Our customers move machinery and repair heavy plant, and they lift, press and pull on site with pumps and hoses that we already supply.
We need a portable double-acting hydraulic cylinder to go with those pumps.

1. The pump gives 689 bar to either side. At that pressure the cylinder must push at least 440 kN and pull at least 220 kN.
2. Stroke: at least 140 mm. Closed height: no more than 370 mm, standing on its own base.
3. Mass: no more than 32 kg, carried by a handle with a clear opening of at least 30 x 90 mm for a gloved hand. The handle must hold an 820 N jerk.
4. Loads lean. Expect up to 20 kN sideways at the top of the extended rod, together with full push. Strokes are slow.
5. Our press frames take a 5-12 UN outside thread, 41.3 mm long, at the top of the body, or four 5/8-11 UNC bolts into the base on a 95.25 mm circle.
6. The frames have hose openings centred 33.3 mm above the base and 63.5 mm below the top of the body. Ports are 3/8-18 NPTF.
7. Our pulling clevis needs a 1-11/16-8 UN thread, 30.2 mm deep, in the rod's end. Lifting against rough steel must not damage that thread.
8. Every cylinder is proof-tested on both sides at 1.25 times pump pressure, without lasting deformation.
9. People forget to connect the return hose. The cylinder must then protect itself, and show that it happened.
10. It works outdoors in rain and grit. The frame thread must survive knocks in transport.
11. We expect to sell 1,500 a year. Works cost should stay under 650 euros each.
12. The maker is a machine shop with its own welding bay. It has no forge or foundry, and no budget for dies or moulds for metal parts.

The designer's answer:

**What 689 bar and a 5 in collar leave me**

The pump fixes the pressure at 68.9 MPa. I allow 7% for seal friction, so 440 kN needs 440,000 / (0.93 × 68.9) = 6,867 mm², a bore of 93.5 mm. The nearest standard seal size above that is 3-3/4 in. A 95.25 mm bore has 7,126 mm² and pushes 491 kN, or 457 kN after friction. A 3-1/2 in bore gives 428 kN even without friction. A 4 in bore would thin the wall inside a 127 mm body from 15.9 to 12.7 mm, for force nobody asked for.

The rod is a balance between pull and stiffness. A 2-5/8 in rod, 66.65 mm over its chrome, leaves a ring of 3,637 mm² and pulls 251 kN, or 233 kN after friction. A 2-3/4 in rod leaves 227 kN, which friction takes down to 211 kN, so it misses. A thinner rod would pull more but leave less steel round the clevis socket.

The frame thread has a major diameter of 127 mm, so I make the whole body 127 mm and cut the thread straight into it. A 140 mm body below the collar would add about 5.8 kg, and the cylinder would then be over 32 kg.

**One piece of steel under the load**

The body could be a tube with a screwed-in base, or one bar with a blind bore. A screwed base puts a thread and a seal under pressure on every lift. With a blind bore the floor simply stands on the ground, so I take the bar. With no forge, turning from bar is also what the shop can do.

The proof pressure is 86.1 MPa. The plain barrel then sees √3 × 86.1 × 127² / (127² − 95.25²) = 341 MPa. The thinnest ring under oil pressure is at the gland's O-ring groove, 107.2 mm inside and about 124.4 mm at the collar thread's root. Taken as a long tube it would see about 580 MPa. Structural steel of 355 MPa yield is out. I use 42CrMo4 bar, bought quenched and tempered, with 700 MPa yield or more. At this thickness the standard promises only 550 MPa, so the order must ask for it.

The lower port decides the floor. A taper tap has to run 19.4 mm deep, which carries it inside the bore's radius, so the port must lie wholly under the floor. With the floor 45.2 mm above the base, 3.8 mm of steel remains between the port's thread and the floor's 8 mm corner radius. An 8 mm drilling takes the oil on to a 25 mm well in the middle. A channel across the piston's foot lets it out under the rim when the piston is down.

The height adds up from there: floor 45.2, piston 44.5, stroke 158.8 and gland nut 65 make a 313.5 mm body. The rod stands 2.5 mm proud and the load cap adds 13.4, which makes 329.4 mm closed.

**Where the force goes**

Pushing, the piston bears on the rod's shoulder at about 280 MPa. The rod carries 141 MPa in its plain length, 248 MPa round the clevis socket, beside two pin holes, and 284 MPa on its end face. Pulling, the 40 mm neck above the stud's thread carries 251,000 / 1,257 = 200 MPa. At full stroke the piston stops against the gland nut, and its 4-1/4-12 UN thread takes the full 491 kN over 22.5 mm of engagement, about 130 MPa in shear.

A steel load cap sits on the rod's end for lifting, so that rough steel never touches the clevis thread. One screw holds it.

**Side load on two bronze rings**

At full stroke the side load acts 220.7 mm above the middle of the gland's bearing, and the two bearings are 47.25 mm apart. So 20 kN at the top puts 93 kN on the piston's bearing and 113 kN on the gland's. Over their lengths inside the chamfers, 15.5 and 35 mm, that is 63 and 48 MPa.

Steel sliding on steel would score at such loads. A solid bronze gland nut would work as a bearing, but it holds about 2.6 kg of bronze. The cost aim settles it: the nut and piston are steel, and two thin phosphor bronze rings, 0.3 kg together, are pressed home and staked. The piston's ring lies under its seal, so all of it is still in the bore at full stroke.

The nut reaches down past the middle of the upper port. Its skirt is therefore turned to 98 mm inside a 101.6 mm register, which leaves a 1.8 mm gap for the oil.

**The forgotten return hose**

If the upper coupler is shut while the rod advances, the trapped oil rises by the ratio of areas, 7,126 / 3,637 = 1.96, to about 1,350 bar. A burst disc would protect the body, but it leaves the cylinder dead on site. A valve block on the upper port would stick out and get knocked. I put a small ball valve inside the gland nut.

Set at 890 bar, it would stay shut at the 861 bar proof test, but the trapped oil would go 27% past the 700 bar rating of the bought couplers and seals. So I set it at 1.1 × 689 = 758 bar, which leaves 10% for a jolt in a full pull. Whether that is enough has to be tested. On a 1.1 mm orifice that is 0.95 mm² × 75.8 MPa = 72 N, given by a 22.9 N/mm spring pressed in by 3.15 mm. The adjusting screw lands on a shoulder after another 1 mm, at 4.15 × 22.9 / 0.95 = 100 MPa, so nobody can screw the valve shut. The proof test is run with the screw on that shoulder, and the valve is set afterwards, through its hollow lock screw. Escaping oil pops out a plastic vent cap, and that is the sign the buyer wants.

**Handle**

Welding to the quenched and tempered body would spoil its steel, and tapped holes would cut into a pressure wall. A mild steel band clamps round the middle instead, with a loop of 12.7 mm bar welded on one side and two bolt eyes on the other. The bolt pulls outside the strip and bends its ends. A 3.4 mm strip would see about 390 MPa there, past mild steel's 235, so it is 6 mm thick: 3,700 N × 11.7 mm / 305 mm³ = 142 MPa.

**Making it at 1,500 a year**

Metal pieces are cut from stock. The body is turned, bored, threaded and ground. Its outside thread ends in a rounded undercut, and the piston's seal enters over a cone. The rod is turned, ground and hard chromed, with its lower spigot masked. Piston and nut are turned, then drilled on the mill. The band is laser-cut strip, rolled. Only the thread protector and the dust cap need moulds. Seals, couplers, the lower port's adapter, the relief ball, the lock screw, the vent cap and the fasteners are bought.

The handle is welded and painted first. The nut gets its bearing, relief valve and rod seals, and the piston its bearing and T-seal. The piston is screwed onto the rod with thread locker. The ram goes into the body, then the nut, handle, couplers and load cap. The proof test and the valve's setting follow, then the vent cap and protector.

**Check against the brief**

1. Push and pull: met before friction, 491 and 251 kN as pressure times area. With 7% seal friction 457 and 233 kN remain, but that share is a guess, and a side load adds friction in the bearings. The push misses once friction passes 10%, so it must be measured before release, with the 20 kN side load on; above that, the bore has to grow.
2. Stroke and height: met, 158.8 mm and 329.4 mm.
3. Mass: met, 28.3 kg. Opening: met, 36 x 109 mm. Jerk: to be tested. The loop sees about 100 MPa (820 N × 24.5 mm / 201 mm³), and the band's friction is about 2.8 kN for 3.7 kN in the bolt, which bends the strip's ends to 142 MPa, under mild steel's 235.
4. Side load: the rod sees up to about 300 MPa in bending and compression together, under the steel's 700 MPa yield. Bearing wear is to be tested.
5. Frame thread and base holes: met, 5-12 UN over 41.3 mm, and four 5/8-11 UNC on a 95.25 mm circle. Pulling puts 63 kN on each base bolt.
6. Ports: met, 33.3 mm from the base and 63.5 mm from the top.
7. Clevis thread: met, 1-11/16-8 UN and 30.2 mm deep, and covered by the cap when lifting.
8. Proof test: missed at two notches. The nominal walls stay under yield. But the hoop stress of 314 MPa at working pressure roughly triples at the upper port's edge, to about 900 MPa. The corner of the gland thread's relief reaches an estimated 790 MPa in the proof test. Both yield locally, and their fatigue life has to be tested. The frames fix the port's place, so each body must be pressed once beyond the proof pressure before its bore is finished, to let the notches set first: 1.25 × 900 = 1,125 MPa is under twice the yield. The pressure has to be worked out, and I ask for a cycle test before release.
9. Return hose: to be tested. The 758 bar setting still lies 8% above the 700 bar rating of the bought couplers and seals, because it has to clear a full pull. The makers of the couplers and seals have to confirm that figure, and the 861 bar of the proof test.
10. Weather and knocks: chrome, wiper, paint and protector are there; to be tested. Each coupler has its own dust cap, since an open one would have to be wiped before use.
11. Cost: not costed, so the 650 euros aren't shown to be kept. The bronze rings, bar stock and bought fittings serve it, but material, shop hours and bought parts have to be priced before release.
12. Shop: met; no metal part needs a die or mould.

**Open points**

Not yet in the model that follows:
- holding up release: body pressing

design.py (build123d, millimetres) builds the pieces and their assembly, and ends with product, the parts list, where each made piece names the folder of its shop programs. Its other words: bodies: what moves as one, the first standing still; joins: how the copies of a body hold; joints: a tree, each at 0 in the pose drawn; holds_by: the pair that keeps a setting, or hand, or load; stops: copies that meet at the end of a range; springs: their two ends; order: each copy with the way it comes from, and how far; show: about six seconds of the product at work; carries: the load of its use; yearly: how many are made in a year; spec: the ratings, loads, sizes and flows of such a product.

FILE: design.py
"""Portable double-acting hydraulic cylinder: 55 ton push, 28 ton pull, 689 bar."""
from math import cos, pi, radians, sin, sqrt, tan

from build123d import *

INCH = 25.4
BAR, RELIEF_BAR = 689, 758
STROKE = 158.8
BORE = 95.25
ROD_NOMINAL = 66.7
ROD_D, CHROME = 66.6, 0.025  # as ground, and the plating that goes on it
RUN = 0.1  # play of a bronze bearing once it is pressed home
STEEL_GAP = 0.3  # steel stands back from what the bronze guides
PRESS = 0.1  # interference of the bronze rings, which are thin and give way by all of it
STAKES, STAKE, STAKE_ANGLE = 6, 1, 8  # lugs punched over the open end of each bronze ring
EDGE = 0.5
DIP = tan(radians(31)) / 2  # depth of a 118 degree cone for each mm across
LEAD_L, LEAD_D = 2, 1.5  # 20 degree lead-in for a seal or thread: length and change of diameter

# Threads: major diameter, pitch
COLLAR_THREAD = (127, INCH / 12)  # 5-12 UN, for press frames
GLAND_THREAD = (107.95, INCH / 12)  # 4-1/4-12 UN
SOCKET_THREAD = (42.86, INCH / 8)  # 1-11/16-8 UN, for a pulling clevis
STUD_THREAD = (42.86, INCH / 12)  # 1-11/16-12 UN
PORT_THREAD = (17.15, INCH / 18)  # 3/8-18 NPTF, drawn parallel
BASE_THREAD = (15.88, INCH / 11)  # 5/8-11 UNC
SCREW_THREAD = (9.53, INCH / 16)  # 3/8-16 UNC
ADJUST_THREAD = (9.53, INCH / 24)  # 3/8-24 UNF
SEAT_THREAD = (6.35, INCH / 28)  # 1/4-28 UNF

# Seals and their grooves
CORD, CORD_DEPTH, GROOVE_R = 3.53, 2.8, 0.8  # AS568 200 series
ROD_RING_ID, ROD_RING_GROOVE_W = 59.92, 4.8  # AS568-229
GLAND_RING_ID, GLAND_RING_GROOVE_W, GLAND_BACKUP_T = 101.19, 6, 1.2  # AS568-242
CUP_OD, CUP_H, CUP_BACKUP_T, CUP_GROOVE_W = 76.2, 6.35, 1.6, 9  # 2-5/8 x 3 in
BACKUP_CUT = 0.4  # degrees
WIPER_H, WIPER_LIP_H, WIPER_GROOVE_W = 4.8, 3, 5
TEE_ROOT, TEE_GROOVE_W, TEE_STEM_W, TEE_FOOT, TEE_R, TEE_BACKUP_T = 85.8, 7.1, 2.7, 2.3, 1.2, 1.4
TEE_ID, TEE_OD = 85.4, 96.5  # free sizes

# Gland nut, from its top face down
GLAND_L, GLAND_HEAD_L = 65, 29.5
PILOT_D, PILOT_L, REGISTER_D = 105.2, 2, 101.6  # plain start of the thread; seal land
SKIRT_D, SKIRT_L = 98, 16  # leaves a way for oil from the upper port
MOUTH_D, MOUTH_EDGE, WIPER_AT, CUP_AT = 73.5, 1.5, 5, 15
BUSH_OD, BUSH_AT = 72, 28
BUSH_ID, BUSH_L = ROD_D + 2 * CHROME + RUN + PRESS, GLAND_L - BUSH_AT - STAKE
PIN_R, PIN_D, PIN_DEPTH, PINS = 45, 5.2, 6, 4  # for a socket with four 5 mm pins
PIN_ANGLE, VALVE_ANGLE = 4, 20  # first wrench hole from +x; valve past the second

# Relief valve, by depth under the gland's top
VALVE_D, VALVE_DEPTH, VALVE_DRILL, VALVE_TAP, VALVE_WAY_D, SEAT_TAP = 7.4, 37.5, 8.5, 11.6, 5.5, 11
PLUG_D, PLUG_T, PLUG_L, PLUG_GRIP = 12, 1, 4, 0.05  # the vent cap keeps rain, grit and keys out
LOCK_AT, LOCK_L, LOCK_AF = 1, 4.8, 3 / 16 * INCH
SET_L, SET_POINT_D, SET_POINT_L, SET_AF = 6.8, 8.2, 2.8, 3
LIFT, SET_RANGE = 1.5, 1  # turned in by SET_RANGE, the screw lands on a shoulder: the valve still opens, at 1000 bar, and lifts 0.5
SPRING_OD, SPRING_WIRE, SPRING_COILS, SPRING_L, SPRING_FREE = 7.1, 1.3, 6.5, 14.5, 17.65
SEAT_HEAD_D, SEAT_HEAD_L, SEAT_SHANK_L, SEAT_NECK_D, SEAT_NECK_L, SEAT_NECK_R = 7.2, 6.5, 9, 5.1, 1.6, 0.5
SEAT_AF, SEAT_KEY_L, CAGE_DEPTH, KEY_PILOT = 4, 2.8, 3.2, 0.1  # a key socket is drilled KEY_PILOT over its flats
BALL_D, ORIFICE_D, POCKET_D, POCKET_Z = 2, 1.1, 2.6, 0.8  # the pocket's conical floor leads the ball back onto the orifice
INLET_D, INLET_L = 2.5, 7
GUIDE_D, GUIDE_T, STEM_D, NOSE_D, DIMPLE_D = 6.4, 3.2, 4.2, 2.2, 1.6  # the dimple keeps the nose on the ball
VENT_D, CROSS_D = 2.2, 1.6  # oil escapes through the guide, even at full lift
SPRING_AT = LOCK_AT + LOCK_L + SET_L
GUIDE_AT = SPRING_AT + SPRING_L
ORIFICE_Z = POCKET_Z - DIP * (POCKET_D - ORIFICE_D)
BALL_AT = VALVE_DEPTH - ORIFICE_Z - sqrt(BALL_D**2 - ORIFICE_D**2) / 2
NOSE_L = BALL_AT - BALL_D / 2 * sqrt(1 + 4 * DIP**2) + DIP * DIMPLE_D - GUIDE_AT - GUIDE_T

# Piston, from its underside up
PISTON_H, PISTON_D = 44.5, BORE - STEEL_GAP
FOOT_D, FOOT_H, TEE_AT = 78, 7, 27
RING_ID, RING_L = 90, 16.5
RING_OD, RING_AT = BORE - RUN - PRESS, FOOT_H + STAKE  # under the seal, so that all of it bears at full stroke
SPIGOT_DEPTH = 14
CHANNEL_W, CHANNEL_DEPTH = 3 / 8 * INCH, 2  # lets oil under the rim when the piston is down
PISTON_PIN_R, PISTON_PIN_D, PISTON_PIN_DEPTH = 30, 8.2, 10  # for a socket with two 8 mm pins

# Body, from its base up
BODY_D, BODY_H, BODY_EDGE = COLLAR_THREAD[0], 313.5, 1.5
COLLAR_L, COLLAR_RELIEF_D, UNDERCUT_R = 41.3, 124.2, 2  # collar and stud threads end in a full-radius undercut
COLLAR_RELIEF_Z = BODY_H - COLLAR_L - UNDERCUT_R
RELIEF_W, RELIEF_R, RELIEF_OVER = 5, 1.5, 0.5  # behind the inside threads
SHOULDER_Z = BODY_H - GLAND_HEAD_L
GLAND_RING_Z = SHOULDER_Z - 10  # clear of the collar's undercut
BORE_END, CONE_L = 239.5, 7  # the T-seal stops short of the cone, and passes clear of the upper port on its way in
FLOOR_Z, FLOOR_R = BODY_H - GLAND_L - STROKE - PISTON_H, 8
WELL_D, WELL_Z, FEED_D = 25, 28, 8
PORT_ANGLE, LOWER_PORT_Z, UPPER_PORT_Z = 46, 33.3, BODY_H - 63.5
PORT_DRILL, PORT_DEPTH, PORT_TAP, SPOT_D, SPOT_R = 37 / 64 * INCH, 21.6, 19.4, 22, 62.3  # deep enough for a 3/8 NPTF taper tap to reach its gauge plane
BASE_PCD, BASE_HOLES, BASE_TAP, BASE_DRILL, BASE_DEPTH = 95.25, 4, 19, 13.5, 25  # 63 kN a bolt at the rated pull

# Rod, from its shoulder up
ROD_Z = FLOOR_Z + PISTON_H - SPIGOT_DEPTH
ROD_PROUD, ROD_LEAD_L, ROD_LEAD_D = 2.5, 2.5, 1.8
ROD_L = BODY_H + ROD_PROUD - ROD_Z
SPIGOT_D = ROD_NOMINAL - 0.02  # ground and left unplated: too close a fit for the O-ring to extrude into
STUD_L, STUD_NECK_D, STUD_EDGE, ROD_RING_AT = 30, 40, 1.5, 4
SOCKET_L = 30.2
SOCKET_DEPTH = SOCKET_L + RELIEF_W
ROD_PIN_R, ROD_PIN_D, ROD_PIN_DEPTH = 27, 6.2, 8  # under the load cap, to hold the rod by two 6 mm pins
SCREW_TAP, SCREW_DRILL, SCREW_DEPTH = 24, 8, 28

# Load cap, from its underside
CAP_T, CAP_EDGE = 13.4, 1.2
CAP_SPIGOT_D, CAP_SPIGOT_L = 38.5, 12
CAP_HOLE_D, CAP_BORE_D, CAP_BORE_DEPTH = 10.3, 16, 11.5
GROOVE_RADII = [13.2 + 4.8 * i for i in range(4)]
GROOVE_BALL, GROOVE_DEPTH = INCH / 8, 0.7
SCREW_L, SCREW_THREAD_L = 2.25 * INCH, 1.25 * INCH
SCREW_HEAD_D, SCREW_HEAD_H, SCREW_AF = 14.3, 9.5, 5 / 16 * INCH

# Thread protector, from the body's top face
GUARD_ID, GUARD_WALL, GUARD_TOP, GUARD_L, GUARD_DRAFT = 127.1, 2.2, 2.5, 45.2, 0.6
GUARD_HOLE_D, GUARD_R, GUARD_INNER_R = 105, 5.5, 2.5
LUGS, LUG_ANGLE, LUG_D, LUG_AT, LUG_RAMP, LUG_LAND, LUG_L = 3, 12, 126.1, 41, 1.1, 0.5, 4  # snap into the collar's undercut, ramped both ways

# Handle, from the band's middle
HANDLE_Z, BAND_W, BAND_T, SPLIT = 157, 50.8, 6, 5
BAND_R = BODY_D / 2 + BAND_T
EYE_D, EYE_WALL, EYE_L = 11 / 16 * INCH, 3.4, 20
EYE_X = -sqrt(BAND_R**2 - (SPLIT / 2) ** 2) - EYE_D / 2
LOOP_BAR, LOOP_R, LOOP_STRAIGHT, LOOP_GAP = 12.7, 24.5, 73, 1.5  # the weld beads stay undrawn
BOLT_L, BOLT_THREAD_L, HEX_AF, BOLT_HEAD_H, NUT_H = 2.5 * INCH, INCH, 14.3, 6, 8.3

# Half coupler (3/8 NPTF male, its screw sleeve slid back) and adapter, from the thread's tip outward
NIPPLE_L, ENGAGED, WAY_D = 14.5, 10, 6.5
FITTING_AF, FITTING_HEX_L = 25.4, 8
NECK_D, SLEEVE_AT, SLEEVE_L, SLEEVE_D, KNURL_L, KNURL_H, KNURLS = 26, 27, 25, 33, 7, 0.3, 40
COUPLER_MOUTH_D, COUPLER_MOUTH_L = 19, 16
COUPLER_L, ADAPTER_L, ADAPTER_D = 73, 82, 25
PORT_R = SPOT_R - ENGAGED

# Dust cap, from its mouth outward
DUST_GRIP, DUST_OD, DUST_L = 0.4, 31, 20
DUST_RIM_D, STRAP_T, STRAP_W, STRAP_DROP, STRAP_ANGLE = 35, 2.5, 10.5, 24, 55
DUST_AT = COUPLER_L - DUST_L
TETHER_Z = SLEEVE_AT - STRAP_T - EDGE - DUST_AT
TETHER_ID = NECK_D + EDGE


def half(*corners):
    """Half section about Z, from (diameter, z) corners."""
    with BuildSketch(Plane.XZ) as section:
        Polygon(*[(d / 2, z) for d, z in corners], align=None)
    return section.sketch


def band(d0, d1, z, width):
    """Half section of a ring or groove that starts at z."""
    return half((d0, z), (d1, z), (d1, z + width), (d0, z + width))


def rim(part, d, z):
    """The round edge of diameter d at height z."""
    return [e for e in part.edges().filter_by(GeomType.CIRCLE) if abs(2 * e.radius - d) < 0.01 and (e.arc_center - Vector(0, 0, z)).length < 0.01]


def hexagon(af, z=0):
    with BuildSketch(Plane.XY.offset(z)) as section:
        RegularPolygon(af / 2, 6, major_radius=False)
    return section.sketch


def hex_head(af, z, height):
    """A hexagon with its corners turned off at 30 degrees."""
    ease = af * tan(radians(30)) / 4
    with BuildPart() as head:
        extrude(hexagon(af, z), height, dir=(0, 0, 1))
        revolve(half((0, z), (0.96 * af, z), (1.46 * af, z + ease), (1.46 * af, z + height - ease), (0.96 * af, z + height), (0, z + height)), Axis.Z, mode=Mode.INTERSECT)
    return head.part


def tapped(thread, length, drill, depth):
    """Half section of a blind tapped hole that runs down from z = 0."""
    return half((0, 0), (thread[0], 0), (thread[0], -length), (drill, -length), (drill, -depth), (0, -depth - drill / 2 * tan(radians(20))))


def make_ring(bore, outside, height, edge=0):
    with BuildPart() as ring:
        revolve(band(bore, outside, 0, height), Axis.Z)
        if edge:
            chamfer(ring.edges().filter_by(GeomType.CIRCLE), edge)
    return ring.part


def stakes(d0, d1, z):
    """A circle of short arcs: the dents of a staking punch, or the lugs that it raises."""
    with BuildPart() as arcs:
        with PolarLocations(0, STAKES, 90 / STAKES):
            add(revolve(band(d0, d1, z, STAKE), Axis.Z, STAKE_ANGLE, mode=Mode.PRIVATE))
    return arcs.part


def make_body():
    mouth, relief, groove = GLAND_THREAD[0], GLAND_THREAD[0] + RELIEF_OVER, REGISTER_D + 2 * CORD_DEPTH
    with BuildPart() as body:
        revolve(band(0, BODY_D, 0, BODY_H), Axis.Z)
        chamfer(body.edges().filter_by(GeomType.CIRCLE), BODY_EDGE)
        with Locations((0, 0, COLLAR_RELIEF_Z)):
            Torus(COLLAR_RELIEF_D / 2 + UNDERCUT_R, UNDERCUT_R, mode=Mode.SUBTRACT)
        revolve(half((0, BODY_H), (mouth + LEAD_D, BODY_H), (mouth, BODY_H - LEAD_L), (mouth, SHOULDER_Z + RELIEF_R), (REGISTER_D, SHOULDER_Z + RELIEF_R),
                     (REGISTER_D, BORE_END + CONE_L), (BORE, BORE_END), (BORE, FLOOR_Z), (WELL_D, FLOOR_Z), (WELL_D, WELL_Z), (0, WELL_Z - DIP * WELL_D)), Axis.Z, mode=Mode.SUBTRACT)
        fillet(rim(body, BORE, FLOOR_Z), FLOOR_R)
        for d, z, width, radius in (relief, SHOULDER_Z, RELIEF_W, RELIEF_R), (groove, GLAND_RING_Z, GLAND_RING_GROOVE_W, GROOVE_R):
            with BuildSketch(Plane.XZ), Locations((d / 2, z)):
                RectangleRounded(BORE / 4, width, radius, align=(Align.MAX, Align.MIN))
            revolve(axis=Axis.Z, mode=Mode.SUBTRACT)
        chamfer(rim(body, REGISTER_D, SHOULDER_Z), EDGE)
        for z in LOWER_PORT_Z, UPPER_PORT_Z:
            with Locations(Plane.YZ.offset(SPOT_R) * Pos(0, z)):
                Cylinder(SPOT_D / 2, SPOT_D, align=(Align.CENTER, Align.CENTER, Align.MIN), mode=Mode.SUBTRACT)
                add(revolve(tapped(PORT_THREAD, PORT_TAP, PORT_DRILL, PORT_DEPTH), Axis.Z, mode=Mode.PRIVATE), mode=Mode.SUBTRACT)
                Hole(FEED_D / 2, SPOT_R)
        with Locations(Rot(X=180)), PolarLocations(BASE_PCD / 2, BASE_HOLES, 180 / BASE_HOLES):
            add(revolve(tapped(BASE_THREAD, BASE_TAP, BASE_DRILL, BASE_DEPTH), Axis.Z, mode=Mode.PRIVATE), mode=Mode.SUBTRACT)
    return body.part


def make_rod():
    stud, socket, floor = STUD_THREAD[0], SOCKET_THREAD[0], ROD_L - SOCKET_DEPTH
    with BuildPart() as rod:
        revolve(half((0, -STUD_L), (stud, -STUD_L), (stud, -UNDERCUT_R), (STUD_NECK_D + 2 * UNDERCUT_R, 0), (SPIGOT_D - LEAD_D, 0), (SPIGOT_D, LEAD_L), (SPIGOT_D, SPIGOT_DEPTH),
                     (ROD_D, SPIGOT_DEPTH), (ROD_D, ROD_L - ROD_LEAD_L), (ROD_D - ROD_LEAD_D, ROD_L), (socket, ROD_L), (socket, floor), (0, floor)), Axis.Z)
        chamfer(rim(rod, stud, -STUD_L), STUD_EDGE)
        chamfer(rim(rod, socket, ROD_L), EDGE)
        with Locations((0, 0, -UNDERCUT_R)):
            Torus(STUD_NECK_D / 2 + UNDERCUT_R, UNDERCUT_R, mode=Mode.SUBTRACT)
        revolve(band(ROD_NOMINAL - 2 * CORD_DEPTH, ROD_NOMINAL, ROD_RING_AT, ROD_RING_GROOVE_W), Axis.Z, mode=Mode.SUBTRACT)
        revolve(band(0, socket + RELIEF_OVER, floor, RELIEF_W), Axis.Z, mode=Mode.SUBTRACT)
        revolve(Pos(Z=floor) * tapped(SCREW_THREAD, SCREW_TAP, SCREW_DRILL, SCREW_DEPTH), Axis.Z, mode=Mode.SUBTRACT)
        with Locations((0, 0, ROD_L)), PolarLocations(ROD_PIN_R, 2):
            Hole(ROD_PIN_D / 2, ROD_PIN_DEPTH)
    return rod.part


def make_piston(staked=True):
    stud, seat, shoulder = STUD_THREAD[0], RING_ID + PRESS, PISTON_H - SPIGOT_DEPTH
    with BuildPart() as piston:
        revolve(half((stud, 0), (FOOT_D, 0), (FOOT_D, FOOT_H), (seat, FOOT_H), (seat, RING_AT + RING_L), (PISTON_D, RING_AT + RING_L), (PISTON_D, PISTON_H),
                     (ROD_NOMINAL + LEAD_D, PISTON_H), (ROD_NOMINAL, PISTON_H - LEAD_L), (ROD_NOMINAL, shoulder), (stud, shoulder)), Axis.Z)
        chamfer(rim(piston, FOOT_D, 0) + rim(piston, seat, FOOT_H), EDGE)
        chamfer(rim(piston, PISTON_D, PISTON_H) + rim(piston, stud, shoulder), 2 * EDGE)
        revolve(band(TEE_ROOT, BORE, TEE_AT, TEE_GROOVE_W), Axis.Z, mode=Mode.SUBTRACT)
        Box(CHANNEL_W, BORE, 2 * CHANNEL_DEPTH, mode=Mode.SUBTRACT)
        with PolarLocations(PISTON_PIN_R, 2):
            Hole(PISTON_PIN_D / 2, PISTON_PIN_DEPTH)
        if staked:
            add(stakes(seat - 2 * STAKE, seat + 2 * STAKE, FOOT_H))
            add(stakes(seat - 4 * STAKE, seat - 2 * STAKE, FOOT_H), mode=Mode.SUBTRACT)
    return piston.part


def make_piston_bearing():
    return make_ring(RING_ID, RING_OD, RING_L, EDGE)


def make_gland_bearing():
    return make_ring(BUSH_ID, BUSH_OD + PRESS, BUSH_L, EDGE)


def make_gland(staked=True):
    head, pilot, land, bore = GLAND_THREAD[0], PILOT_L - GLAND_HEAD_L, REGISTER_D - RUN, ROD_NOMINAL + STEEL_GAP
    apex = -VALVE_DEPTH - DIP * SEAT_THREAD[0]
    with BuildPart() as gland:
        revolve(half((MOUTH_D, 0), (head, 0), (head, pilot + BODY_EDGE), (PILOT_D, pilot), (PILOT_D, -GLAND_HEAD_L), (land, -GLAND_HEAD_L),
                     (land, SKIRT_L - GLAND_L + 2 * LEAD_L), (SKIRT_D, SKIRT_L - GLAND_L), (SKIRT_D, -GLAND_L),
                     (BUSH_OD, -GLAND_L), (BUSH_OD, -BUSH_AT), (bore, -BUSH_AT), (bore, -WIPER_AT), (MOUTH_D, -WIPER_AT)), Axis.Z)
        chamfer(rim(gland, head, 0), BODY_EDGE)
        chamfer(rim(gland, MOUTH_D, 0), MOUTH_EDGE)
        chamfer(rim(gland, SKIRT_D, -GLAND_L) + rim(gland, BUSH_OD, -GLAND_L), EDGE)
        for depth, width in (WIPER_AT, WIPER_GROOVE_W), (CUP_AT, CUP_GROOVE_W):
            revolve(band(0, CUP_OD, -depth, -width), Axis.Z, mode=Mode.SUBTRACT)
        with PolarLocations(PIN_R, PINS, -VALVE_ANGLE):
            Hole(PIN_D / 2, PIN_DEPTH)
        with Locations((PIN_R, 0)):
            for d, depth in ((ADJUST_THREAD[0], VALVE_TAP), (VALVE_DRILL, SPRING_AT + SET_RANGE), (SEAT_THREAD[0], VALVE_DEPTH + SEAT_TAP), (VALVE_WAY_D, GLAND_L)):
                Hole(d / 2, depth)
            add(revolve(half((0, 0), (VALVE_D, 0), (VALVE_D, apex + DIP * VALVE_D), (0, apex)), Axis.Z, mode=Mode.PRIVATE), mode=Mode.SUBTRACT)
        if staked:
            add(stakes(BUSH_OD - 2 * STAKE, BUSH_OD + 2 * STAKE, -GLAND_L))
            add(stakes(BUSH_OD + 2 * STAKE, BUSH_OD + 4 * STAKE, -GLAND_L), mode=Mode.SUBTRACT)
    return gland.part


def make_load_cap():
    with BuildPart() as cap:
        revolve(half((0, -CAP_SPIGOT_L), (CAP_SPIGOT_D, -CAP_SPIGOT_L), (CAP_SPIGOT_D, 0), (ROD_NOMINAL, 0), (ROD_NOMINAL, CAP_T), (0, CAP_T)), Axis.Z)
        chamfer(rim(cap, ROD_NOMINAL, CAP_T) + rim(cap, CAP_SPIGOT_D, -CAP_SPIGOT_L), CAP_EDGE)
        chamfer(rim(cap, ROD_NOMINAL, 0), EDGE)
        with Locations((0, 0, CAP_T)):
            CounterBoreHole(CAP_HOLE_D / 2, CAP_BORE_D / 2, CAP_BORE_DEPTH)
        with Locations((0, 0, CAP_T - GROOVE_DEPTH + GROOVE_BALL / 2)):
            for radius in GROOVE_RADII:
                Torus(radius, GROOVE_BALL / 2, mode=Mode.SUBTRACT)
    return cap.part

def make_relief_seat():
    """The hard cone under its head coins itself into the gland, and seals metal to metal."""
    shank, cage, cage_z = SEAT_THREAD[0], SEAT_AF + KEY_PILOT, SEAT_HEAD_L - CAGE_DEPTH
    with BuildPart() as seat:
        revolve(half((ORIFICE_D, -SEAT_SHANK_L), (shank, -SEAT_SHANK_L), (shank, 0), (SEAT_HEAD_D, DIP * (SEAT_HEAD_D - shank)), (SEAT_HEAD_D, SEAT_HEAD_L), (cage, SEAT_HEAD_L),
                     (cage, cage_z), (POCKET_D, cage_z - DIP * (cage - POCKET_D)), (POCKET_D, POCKET_Z), (ORIFICE_D, ORIFICE_Z)), Axis.Z)
        chamfer(rim(seat, shank, -SEAT_SHANK_L), EDGE)
        revolve(band(SEAT_NECK_D, SEAT_HEAD_D, 0, -SEAT_NECK_L), Axis.Z, mode=Mode.SUBTRACT)
        fillet(rim(seat, SEAT_NECK_D, 0) + rim(seat, SEAT_NECK_D, -SEAT_NECK_L), SEAT_NECK_R)
        revolve(band(0, INLET_D, -SEAT_SHANK_L, INLET_L), Axis.Z, mode=Mode.SUBTRACT)
        extrude(hexagon(SEAT_AF, SEAT_HEAD_L), -SEAT_KEY_L, mode=Mode.SUBTRACT)
    return seat.part

def make_ball_guide():
    tip, top = -GUIDE_T - NOSE_L, SPRING_L - LIFT
    with BuildPart() as guide:
        revolve(half((0, tip + DIP * DIMPLE_D), (DIMPLE_D, tip), (NOSE_D, tip), (NOSE_D, -GUIDE_T), (GUIDE_D, -GUIDE_T), (GUIDE_D, 0), (STEM_D, 0), (STEM_D, top), (0, top)), Axis.Z)
        with Locations((0, 0, top)):
            Hole(VENT_D / 2, top + GUIDE_T / 2)
        with Locations(Plane.YZ.offset(GUIDE_D / 2) * Pos(0, -GUIDE_T / 2)):
            Hole(CROSS_D / 2, GUIDE_D)
    return guide.part


def make_relief_spring():
    return make_ring(SPRING_OD - 2 * SPRING_WIRE, SPRING_OD, SPRING_L)


def make_relief_screw():
    d, bore = ADJUST_THREAD[0], SET_AF + KEY_PILOT
    with BuildPart() as screw:
        revolve(half((bore, 0), (SET_POINT_D, 0), (SET_POINT_D, SET_POINT_L), (d, SET_POINT_L + EDGE), (d, SET_L), (bore, SET_L)), Axis.Z)
        chamfer(rim(screw, d, SET_L), EDGE)
        extrude(hexagon(SET_AF), SET_L, mode=Mode.SUBTRACT)
    return screw.part


def guard_bore(z):
    """Inside diameter of the protector's drafted skirt."""
    return GUARD_ID - 2 * z * tan(radians(GUARD_DRAFT))


def make_protector():
    crest, outside = -LUG_AT - LUG_RAMP, GUARD_ID + 2 * GUARD_WALL
    lug = half((guard_bore(-LUG_AT), -LUG_AT), (LUG_D, crest), (LUG_D, crest - LUG_LAND), (guard_bore(-LUG_AT - LUG_L), -LUG_AT - LUG_L), (outside, crest))
    with BuildPart() as guard:
        revolve(half((GUARD_HOLE_D, 0), (GUARD_ID, 0), (guard_bore(-GUARD_L), -GUARD_L), (guard_bore(-GUARD_L - GUARD_TOP) + 2 * GUARD_WALL, -GUARD_L),
                     (outside, GUARD_TOP), (GUARD_HOLE_D + EDGE, GUARD_TOP)), Axis.Z)
        fillet(rim(guard, outside, GUARD_TOP), GUARD_R)
        fillet(rim(guard, GUARD_ID, 0), GUARD_INNER_R)
        with PolarLocations(0, LUGS):
            add(revolve(lug, Axis.Z, LUG_ANGLE, mode=Mode.PRIVATE))
    return guard.part


def make_dust_cap():
    """A cup, a strap and a tether ring in one soft moulding; the strap hangs toward +x."""
    top, bore = DUST_L + STRAP_T, NECK_D - DUST_GRIP
    with BuildPart() as cap:
        with BuildSketch(Plane.XZ):
            with Locations((0, (top + TETHER_Z) / 2)):
                SlotCenterToCenter(2 * STRAP_DROP, top - TETHER_Z)
                SlotCenterToCenter(2 * STRAP_DROP, top - TETHER_Z - 2 * STRAP_T, mode=Mode.SUBTRACT)
            split(bisect_by=Plane.YZ)
        extrude(amount=STRAP_W / 2, both=True)
        for z in DUST_L, TETHER_Z:
            revolve(band(0, DUST_RIM_D, z, STRAP_T), Axis.Z)
        fillet([e for e in cap.edges().filter_by(Axis.Z) if 0 < e.center().X < DUST_RIM_D / 2 and abs(e.center().Y) > 1], STRAP_W / 2)
        revolve(band(bore, DUST_OD, 0, DUST_L), Axis.Z)
        revolve(band(0, TETHER_ID, TETHER_Z, STRAP_T), Axis.Z, mode=Mode.SUBTRACT)
    return cap.part


def make_band():
    gap = SPLIT / BAND_R * 180 / pi
    with BuildPart() as strap:
        revolve(Rot(Z=gap / 2 - 180) * band(BODY_D, 2 * BAND_R, -BAND_W / 2, BAND_W), Axis.Z, 360 - gap)
    return strap.part


def make_eye():
    return make_ring(EYE_D - 2 * EYE_WALL, EYE_D, EYE_L)


def make_loop():
    """An oval in the XZ plane, with its butt joint at the origin."""
    end, far = LOOP_STRAIGHT / 2, 2 * LOOP_R
    with BuildPart() as loop:
        with BuildLine(Plane.XZ):
            Line((0, LOOP_GAP / 2), (0, end))
            ThreePointArc((0, end), (LOOP_R, end + LOOP_R), (far, end))
            Line((far, end), (far, -end))
            ThreePointArc((far, -end), (LOOP_R, -end - LOOP_R), (0, -end))
            Line((0, -end), (0, -LOOP_GAP / 2))
        with BuildSketch(Plane.XY.offset(LOOP_GAP / 2)):
            Circle(LOOP_BAR / 2)
        sweep()
    return loop.part


# Bought parts
def make_o_ring(bore):
    with BuildPart() as ring:
        Torus((bore + CORD) / 2, CORD / 2)
    return ring.part


def make_backup(bore, outside, thickness):
    """A flat ring with one cut, so that it winds into its groove."""
    with BuildPart() as ring:
        revolve(band(bore, outside, 0, thickness), Axis.Z, 360 - BACKUP_CUT)
    return ring.part


def make_u_cup():
    """Heel on z = 0, lips down toward the oil."""
    d, w, h = ROD_D, CUP_OD - ROD_D, -CUP_H
    with BuildPart() as cup:
        revolve(half((d + 0.05 * w, 0), (d + 0.95 * w, 0), (d + 0.95 * w, 0.4 * h), (d + 1.1 * w, 0.82 * h), (d + 0.9 * w, h), (d + 0.7 * w, h), (d + 0.5 * w, 0.55 * h),
                     (d + 0.3 * w, h), (d + 0.1 * w, h), (d - 0.1 * w, 0.82 * h), (d + 0.05 * w, 0.4 * h)), Axis.Z)
    return cup.part


def make_wiper():
    heel, tip = ROD_NOMINAL + 1, WIPER_H + WIPER_LIP_H
    with BuildPart() as wiper:
        revolve(half((heel, 0), (CUP_OD, 0), (CUP_OD, WIPER_H), (MOUTH_D - 1, WIPER_H), (heel, tip), (ROD_D - EDGE, tip), (heel, WIPER_H)), Axis.Z)
    return wiper.part


def make_t_seal():
    foot = TEE_STEM_W + 2 * TEE_BACKUP_T
    with BuildPart() as seal:
        revolve(band(TEE_ID, TEE_ROOT + 2 * TEE_FOOT, -foot / 2, foot), Axis.Z)
        revolve(band(TEE_ID, TEE_OD, -TEE_STEM_W / 2, TEE_STEM_W), Axis.Z)
        fillet(seal.edges().filter_by(GeomType.CIRCLE).sort_by(SortBy.RADIUS)[-2:], TEE_R)
    return seal.part


def make_ball():
    with BuildPart() as ball:
        Sphere(BALL_D / 2)
    return ball.part


def make_lock_screw():
    with BuildPart() as screw:
        revolve(band(0, ADJUST_THREAD[0], 0, LOCK_L), Axis.Z)
        chamfer(screw.edges().filter_by(GeomType.CIRCLE), EDGE)
        extrude(hexagon(LOCK_AF), LOCK_L, mode=Mode.SUBTRACT)
    return screw.part


def make_vent_cap():
    with BuildPart() as cap:
        revolve(band(0, PLUG_D, 0, PLUG_T), Axis.Z)
        fillet(rim(cap, PLUG_D, PLUG_T), EDGE)
        extrude(hexagon(LOCK_AF + PLUG_GRIP), -PLUG_L)
    return cap.part


def make_cap_screw():
    with BuildPart() as screw:
        revolve(half((0, -SCREW_L), (SCREW_THREAD[0], -SCREW_L), (SCREW_THREAD[0], 0), (SCREW_HEAD_D, 0), (SCREW_HEAD_D, SCREW_HEAD_H), (0, SCREW_HEAD_H)), Axis.Z)
        chamfer(rim(screw, SCREW_HEAD_D, SCREW_HEAD_H) + rim(screw, SCREW_THREAD[0], -SCREW_L), 2 * EDGE)
        extrude(hexagon(SCREW_AF, SCREW_HEAD_H), -SCREW_HEAD_H / 2, mode=Mode.SUBTRACT)
    return screw.part


def make_bolt():
    with BuildPart() as bolt:
        revolve(band(0, SCREW_THREAD[0], 0, -BOLT_L), Axis.Z)
        chamfer(rim(bolt, SCREW_THREAD[0], -BOLT_L), 2 * EDGE)
        add(hex_head(HEX_AF, 0, BOLT_HEAD_H))
    return bolt.part


def make_nut():
    with BuildPart() as nut:
        add(hex_head(HEX_AF, 0, NUT_H))
        Hole(SCREW_THREAD[0] / 2, NUT_H)
    return nut.part


def make_coupler():
    with BuildPart() as coupler:
        revolve(band(0, PORT_THREAD[0], 0, NIPPLE_L), Axis.Z)
        add(hex_head(FITTING_AF, NIPPLE_L, FITTING_HEX_L))
        revolve(band(0, NECK_D, COUPLER_L, NIPPLE_L + FITTING_HEX_L - COUPLER_L), Axis.Z)
        revolve(band(0, SLEEVE_D - 2, SLEEVE_AT, SLEEVE_L), Axis.Z)
        chamfer(rim(coupler, NECK_D, COUPLER_L) + rim(coupler, PORT_THREAD[0], 0), 2 * EDGE)
        with BuildSketch(*[Plane.XY.offset(SLEEVE_AT + z) for z in (1, SLEEVE_L - KNURL_L - 1)]):
            Polygon(*[Vector(SLEEVE_D / 2 - i % 2 * KNURL_H, 0).rotate(Axis.Z, i * 180 / KNURLS) for i in range(2 * KNURLS)], align=None)
        extrude(amount=KNURL_L)
        with Locations((0, 0, COUPLER_L)):
            CounterBoreHole(WAY_D / 2, COUPLER_MOUTH_D / 2, COUPLER_MOUTH_L)
    return coupler.part


def make_adapter():
    with BuildPart() as adapter:
        revolve(band(0, PORT_THREAD[0], 0, NIPPLE_L), Axis.Z)
        add(hex_head(FITTING_AF, NIPPLE_L, 2 * FITTING_HEX_L))
        revolve(band(0, ADAPTER_D, NIPPLE_L, ADAPTER_L - NIPPLE_L), Axis.Z)
        chamfer(rim(adapter, ADAPTER_D, ADAPTER_L) + rim(adapter, PORT_THREAD[0], 0), 2 * EDGE)
        with Locations((0, 0, ADAPTER_L)):
            CounterBoreHole(WAY_D / 2, PORT_THREAD[0] / 2, NIPPLE_L + 1)
    return adapter.part


BODY = Rot(Z=PORT_ANGLE)
GLAND = Pos(Z=BODY_H) * Rot(Z=PIN_ANGLE + 360 / PINS + VALVE_ANGLE)
VALVE = GLAND * Pos(PIN_R, 0)
TEE = Pos(Z=FLOOR_Z + TEE_AT + TEE_GROOVE_W / 2)
CAP = Pos(Z=BODY_H + ROD_PROUD)
LOWER, UPPER = [BODY * Pos(PORT_R, 0, z) * Rot(Y=90) for z in (LOWER_PORT_Z, UPPER_PORT_Z)]
EYES = [Pos(EYE_X, 0, HANDLE_Z) * Rot(X=turn) * Pos(Z=SPLIT / 2) for turn in (90, -90)]

if __name__ == "__main__":
    coupler, dust_cap, eye = make_coupler(), make_dust_cap(), make_eye()
    t_backup = make_backup(TEE_ROOT + 2 * TEE_FOOT, BORE, TEE_BACKUP_T)
    assembly = Compound(children=[
        BODY * make_body(),  # Body-1
        Pos(Z=ROD_Z) * make_rod(),  # Rod-1
        Pos(Z=FLOOR_Z) * make_piston(),  # Piston-1
        Pos(Z=FLOOR_Z + RING_AT) * make_piston_bearing(),  # Piston bearing-1
        TEE * make_t_seal(),  # Piston T-seal-1
        *[TEE * Pos(Z=z) * t_backup for z in (-TEE_STEM_W / 2 - TEE_BACKUP_T, TEE_STEM_W / 2)],  # T-seal backup
        Pos(Z=ROD_Z + ROD_RING_AT + ROD_RING_GROOVE_W / 2) * make_o_ring(ROD_RING_ID),  # Rod O-ring-1
        CAP * make_load_cap(),  # Load cap-1
        CAP * Pos(Z=CAP_T - CAP_BORE_DEPTH) * make_cap_screw(),  # Cap screw-1
        GLAND * make_gland(),  # Gland nut-1
        GLAND * Pos(Z=-BUSH_AT - BUSH_L) * make_gland_bearing(),  # Gland bearing-1
        GLAND * Pos(Z=-WIPER_AT - WIPER_GROOVE_W) * make_wiper(),  # Wiper-1
        GLAND * Pos(Z=-CUP_AT - CUP_BACKUP_T) * make_u_cup(),  # Rod U-cup-1
        GLAND * Pos(Z=-CUP_AT - CUP_BACKUP_T) * make_backup(ROD_NOMINAL, CUP_OD, CUP_BACKUP_T),  # U-cup backup-1
        Pos(Z=GLAND_RING_Z + GLAND_RING_GROOVE_W - GLAND_BACKUP_T - CORD / 2) * make_o_ring(GLAND_RING_ID),  # Gland O-ring-1
        Pos(Z=GLAND_RING_Z + GLAND_RING_GROOVE_W - GLAND_BACKUP_T) * make_backup(REGISTER_D, REGISTER_D + 2 * CORD_DEPTH, GLAND_BACKUP_T),  # Gland backup-1
        VALVE * Pos(Z=-VALVE_DEPTH) * make_relief_seat(),  # Relief seat-1
        VALVE * Pos(Z=-BALL_AT) * make_ball(),  # Relief ball-1
        VALVE * Pos(Z=-GUIDE_AT) * make_ball_guide(),  # Ball guide-1
        VALVE * Pos(Z=-GUIDE_AT) * make_relief_spring(),  # Relief spring-1
        VALVE * Pos(Z=-SPRING_AT) * make_relief_screw(),  # Relief screw-1
        VALVE * Pos(Z=-LOCK_AT - LOCK_L) * make_lock_screw(),  # Lock screw-1
        VALVE * make_vent_cap(),  # Vent cap-1
        Pos(Z=BODY_H) * make_protector(),  # Thread protector-1
        LOWER * make_adapter(),  # Port adapter-1
        LOWER * Pos(Z=ADAPTER_L - ENGAGED) * coupler,  # Half coupler-1
        UPPER * coupler,  # Half coupler-2
        UPPER * Pos(Z=DUST_AT) * Rot(Z=-STRAP_ANGLE) * dust_cap,  # Dust cap-1
        LOWER * Pos(Z=ADAPTER_L - ENGAGED + DUST_AT) * Rot(Z=-STRAP_ANGLE) * dust_cap,  # Dust cap-2
        Pos(Z=HANDLE_Z) * make_band(),  # Handle band-1
        *[place * eye for place in EYES],  # Bolt eye
        Pos(BAND_R + LOOP_BAR / 2, 0, HANDLE_Z) * make_loop(),  # Handle loop-1
        EYES[1] * Pos(Z=EYE_L) * make_bolt(),  # Clamp bolt-1
        EYES[0] * Pos(Z=EYE_L) * make_nut(),  # Clamp nut-1
    ])


def thread(size, male, start, end):
    """A thread between two points, or two heights on the piece's axis."""
    ends = [p if isinstance(p, tuple) else (0, 0, p) for p in (start, end)]
    return {"male": male, "d": size[0], "pitch": size[1], "from": ends[0], "to": ends[1]}


def made(folder, material, finish, *threads, **more):
    return {"folder": folder, "material": material, "finish": finish, "threads": list(threads), **more}


def bought(name, material, finish, *threads, **more):
    return {"bought": name, "material": material, "finish": finish, "threads": list(threads), **more}


def on(place, z):
    return list((place * Pos(Z=z)).position)


def put(*copies, way=(0, 0, 1), travel=60):
    return {"put": list(copies), "from": list(way), "travel": travel}


ALLOY = "alloy steel 42CrMo4"  # bar bought quenched and tempered, 28 to 32 HRC, yield 700 MPa or more
MILD, RED, DOWN = "mild steel S235", "#b81a10 paint", (0, 0, -1)
OUTWARD = (cos(radians(PORT_ANGLE)), sin(radians(PORT_ANGLE)), 0)
PUSH = BAR / 10 * pi * BORE**2 / 4  # rated as pressure times area, before friction
product = {
    "name": "Double-acting hydraulic cylinder, 55 ton",
    "yearly": 1500,
    "pieces": {
        "Body": made("body", ALLOY, RED, thread(GLAND_THREAD, False, BODY_H - LEAD_L, SHOULDER_Z + RELIEF_W), thread(COLLAR_THREAD, True, BODY_H, BODY_H - COLLAR_L),
                     *[thread(PORT_THREAD, False, (SPOT_R, 0, z), (SPOT_R - PORT_TAP, 0, z)) for z in (LOWER_PORT_Z, UPPER_PORT_Z)]),
        "Rod": made("rod", ALLOY, "chrome", thread(STUD_THREAD, True, -STUD_L, -2 * UNDERCUT_R), thread(SOCKET_THREAD, False, ROD_L, ROD_L - SOCKET_L),
                    thread(SCREW_THREAD, False, ROD_L - SOCKET_DEPTH, ROD_L - SOCKET_DEPTH - SCREW_TAP)),
        "Piston": made("piston", ALLOY, "steel", thread(STUD_THREAD, False, 0, PISTON_H - SPIGOT_DEPTH), set=True),  # 271 N m, with thread locker
        "Piston bearing": made("piston_bearing", "phosphor bronze", "bronze"),
        "Gland nut": made("gland_nut", ALLOY, "steel", thread(GLAND_THREAD, True, 0, PILOT_L - GLAND_HEAD_L), thread(ADJUST_THREAD, False, (PIN_R, 0, 0), (PIN_R, 0, -VALVE_TAP)),
                          thread(SEAT_THREAD, False, (PIN_R, 0, -VALVE_DEPTH), (PIN_R, 0, -VALVE_DEPTH - SEAT_TAP)), set=True),  # 136 N m
        "Gland bearing": made("gland_bearing", "phosphor bronze", "bronze"),
        "Load cap": made("load_cap", ALLOY, "blackened steel"),
        "Relief seat": made("relief_seat", "case-hardening steel 16MnCr5", "steel", thread(SEAT_THREAD, True, -SEAT_SHANK_L, -SEAT_NECK_L)),  # 8 N m, with thread sealant
        "Ball guide": made("ball_guide", ALLOY, "steel"),
        "Relief spring": made("relief_spring", "spring steel", "steel"),  # its chamber is greased
        "Relief screw": made("relief_screw", "free-cutting steel 11SMnPb30", "zinc steel", thread(ADJUST_THREAD, True, SET_POINT_L, SET_L)),  # on its shoulder for the proof test, then set to RELIEF_BAR
        "Thread protector": made("thread_protector", "HDPE", "#e6e4d2 plastic"),
        "Dust cap": made("dust_cap", "TPU", "#182038 plastic"),
        "Handle band": made("handle_band", MILD, RED),
        "Bolt eye": made("bolt_eye", MILD, RED),
        "Handle loop": made("handle_loop", MILD, RED),
        "Relief ball": {"bought": f"BALL {BALL_D}"},
        "Lock screw": bought("hollow lock screw 3/8-24 UNF x 3/16 in", "alloy steel", "zinc steel", thread(ADJUST_THREAD, True, 0, LOCK_L)),
        "Vent cap": bought("push-in cover cap for a 3/16 in hexagon socket", "LDPE", "black plastic"),
        "Rod O-ring": {"bought": f"ORING {ROD_RING_ID}x{CORD}", "material": "TPU"},  # polyurethane of 92 Shore A, which needs no backup in this fit
        "Gland O-ring": {"bought": f"ORING {GLAND_RING_ID}x{CORD}", "material": "rubber NBR"},  # 90 Shore A
        "Piston T-seal": bought("piston T-seal for a 3-3/4 in bore, 700 bar", "rubber NBR", "black rubber"),
        "Rod U-cup": bought("hydraulic rod seal 2-5/8 x 3 x 1/4 in, polyurethane u-cup, 700 bar with backup", "TPU", "blue"),

        "Wiper": bought("rod wiper for a 2-5/8 in rod, polyurethane", "TPU", "black rubber"),
        "T-seal backup": bought("split backup ring for a 3-3/4 in T-seal", "PA6", "white plastic", flexible=True),
        "U-cup backup": bought("split backup ring 2-5/8 x 3 x 1/16 in", "PA6", "white plastic", flexible=True),
        "Gland backup": bought("split backup ring 101.6 x 107.2 x 1.2", "PTFE", "white plastic", flexible=True),
        "Cap screw": bought("socket head cap screw 3/8-16 UNC x 2-1/4 in, with locking patch", "alloy steel", "steel", thread(SCREW_THREAD, True, SCREW_THREAD_L - SCREW_L, -SCREW_L)),
        "Clamp bolt": bought("hexagon bolt 3/8-16 UNC x 2-1/2 in, grade 5", "steel", "zinc steel", thread(SCREW_THREAD, True, BOLT_THREAD_L - BOLT_L, -BOLT_L)),
        "Clamp nut": bought("all-metal lock nut 3/8-16 UNC", "steel", "zinc steel", thread(SCREW_THREAD, False, 0, NUT_H)),  # 7 N m above its locking torque
        "Half coupler": bought("female hydraulic half coupler with check ball, 3/8 NPTF, 700 bar", "alloy steel", "zinc steel", thread(PORT_THREAD, True, 0, NIPPLE_L)),
        "Port adapter": bought("long straight adapter 3/8 NPTF male to female, 700 bar", "alloy steel", "zinc steel", thread(PORT_THREAD, True, 0, NIPPLE_L),
                               thread(PORT_THREAD, False, ADAPTER_L, ADAPTER_L - NIPPLE_L)),
    },

    "bodies": {
        "cylinder": ["Body-1"],
        "ram": ["Rod-1", "Piston-1", "Piston bearing-1", "Piston T-seal-1", "T-seal backup-1", "T-seal backup-2", "Rod O-ring-1", "Load cap-1", "Cap screw-1"],
        "poppet": ["Relief ball-1", "Ball guide-1"],
    },
    "joins": [
        *[[host, ring, how] for host, ring in (("Piston-1", "Piston bearing-1"), ("Gland nut-1", "Gland bearing-1")) for how in ("press", "stake")],
        ["Vent cap-1", "Lock screw-1", "press"],  # the first oil from the valve pops it out, as a tell-tale
        *[[piece, "Handle band-1", "weld"] for piece in ("Bolt eye-1", "Bolt eye-2", "Handle loop-1")],  # MIG welds that fill the wedges on both sides
        ["Handle band-1", "Body-1", "clamp"],  # the bolt draws the eyes together across the split
        ["Piston-1", "Rod-1", "glue"],  # thread locker on the stud
        ["Thread protector-1", "Body-1", "snap"],  # pulls off by hand to bare the collar thread
        ["Dust cap-1", "Half coupler-2", "press"], ["Dust cap-2", "Half coupler-1", "press"],  # each pulls off by hand and hangs on its tether
        *[[seal, seat, "press"] for seal, seat in (("Rod O-ring-1", "Rod-1"), ("Gland O-ring-1", "Body-1"), ("Rod U-cup-1", "Gland nut-1"))],  # only sprung into their grooves
    ],
    "joints": [
        {"name": "stroke", "type": "slide", "on": "cylinder", "moves": "ram", "at": [0, 0, FLOOR_Z], "axis": [0, 0, 1], "range": [0, STROKE], "holds_by": "load"},  # trapped oil holds it, and it can also turn
        {"name": "relief", "type": "slide", "on": "cylinder", "moves": "poppet", "at": on(VALVE, -BALL_AT), "axis": [0, 0, 1], "range": [0, LIFT]},
    ],
    "stops": [
        {"joint": "stroke", "at": 0, "between": ["Piston-1", "Body-1"]}, {"joint": "stroke", "at": STROKE, "between": ["Piston-1", "Gland nut-1"]},
        {"joint": "relief", "at": 0, "between": ["Relief ball-1", "Relief seat-1"]}, {"joint": "relief", "at": LIFT, "between": ["Ball guide-1", "Relief screw-1"]},
    ],
    "springs": [{"copy": "Relief spring-1", "from": ["poppet", on(VALVE, -GUIDE_AT)], "to": ["cylinder", on(VALVE, -SPRING_AT)]}],
    "order": [
        {"group": "handle", "steps": [{"put": ["Handle band-1"]}, put("Bolt eye-1", "Bolt eye-2", way=(-1, 0, 0)), put("Handle loop-1", way=(1, 0, 0))]},
        {"group": "gland", "steps": [{"put": ["Gland nut-1"]}, put("Gland bearing-1", way=DOWN), put("Relief seat-1"), put("Relief ball-1"), put("Ball guide-1"), put("Relief spring-1"),
                                     put("Relief screw-1"), put("Lock screw-1"), put("U-cup backup-1"), put("Rod U-cup-1"), put("Wiper-1")]},
        {"group": "piston", "steps": [{"put": ["Piston-1"]}, put("Piston bearing-1", way=DOWN), put("Piston T-seal-1"), put("T-seal backup-2"), put("T-seal backup-1", way=DOWN)]},
        {"group": "ram", "steps": [{"put": ["Rod-1"]}, put("Rod O-ring-1", way=DOWN), put("@piston", way=DOWN)]},
        {"put": ["Body-1"]}, put("Gland O-ring-1"), put("Gland backup-1"), put("@ram", travel=BODY_H), put("@gland", travel=100),
        put("@handle", travel=200), put("Clamp bolt-1", way=(0, 1, 0), travel=80), put("Clamp nut-1", way=(0, -1, 0)),
        put("Port adapter-1", way=OUTWARD), put("Half coupler-1", "Half coupler-2", way=OUTWARD), put("Dust cap-1", "Dust cap-2", way=OUTWARD),
        put("Load cap-1"), put("Cap screw-1", travel=80), put("Vent cap-1"), put("Thread protector-1", travel=80),
    ],
    "show": [{"move": {"stroke": STROKE}, "seconds": 3.5}, {"move": {"stroke": 0}, "seconds": 2.5}],
    "carries": [{"on": ["Load cap-1"], "newtons": round(PUSH)}],
    "spec": {
        "grams": 28300,
        "size": [None, None, 329.4],
        "work": [{"drive": "stroke", "by": "fluid", "out": "stroke", "travel": STROKE, "newtons": round(PUSH), "rated": round(PUSH)}],
        "loads": [{"in": "Body-1", "bar": BAR}, {"on": "Handle loop-1", "newtons": 820, "way": [0, 0, 1]}],
        "mates": [["Body-1", "3/8 NPT"], ["Body-1", f"PCD {BASE_PCD}"]],
        "flows": [
            {"of": "oil", "bar": BAR, "in": on(LOWER, ADAPTER_L - ENGAGED + SLEEVE_AT), "out": [0, 0, LOWER_PORT_Z], "bore": 4},
            {"of": "oil", "bar": BAR, "in": on(UPPER, SLEEVE_AT), "out": [(BORE + ROD_D) / 4, 0, BORE_END - CONE_L], "bore": 4},
            {"of": "oil", "bar": RELIEF_BAR, "in": on(VALVE, 2 - GLAND_L), "out": on(VALVE, -LOCK_AT - LOCK_L), "open": {"relief": LIFT}, "shut": {"relief": 0}},
        ],
    },
}
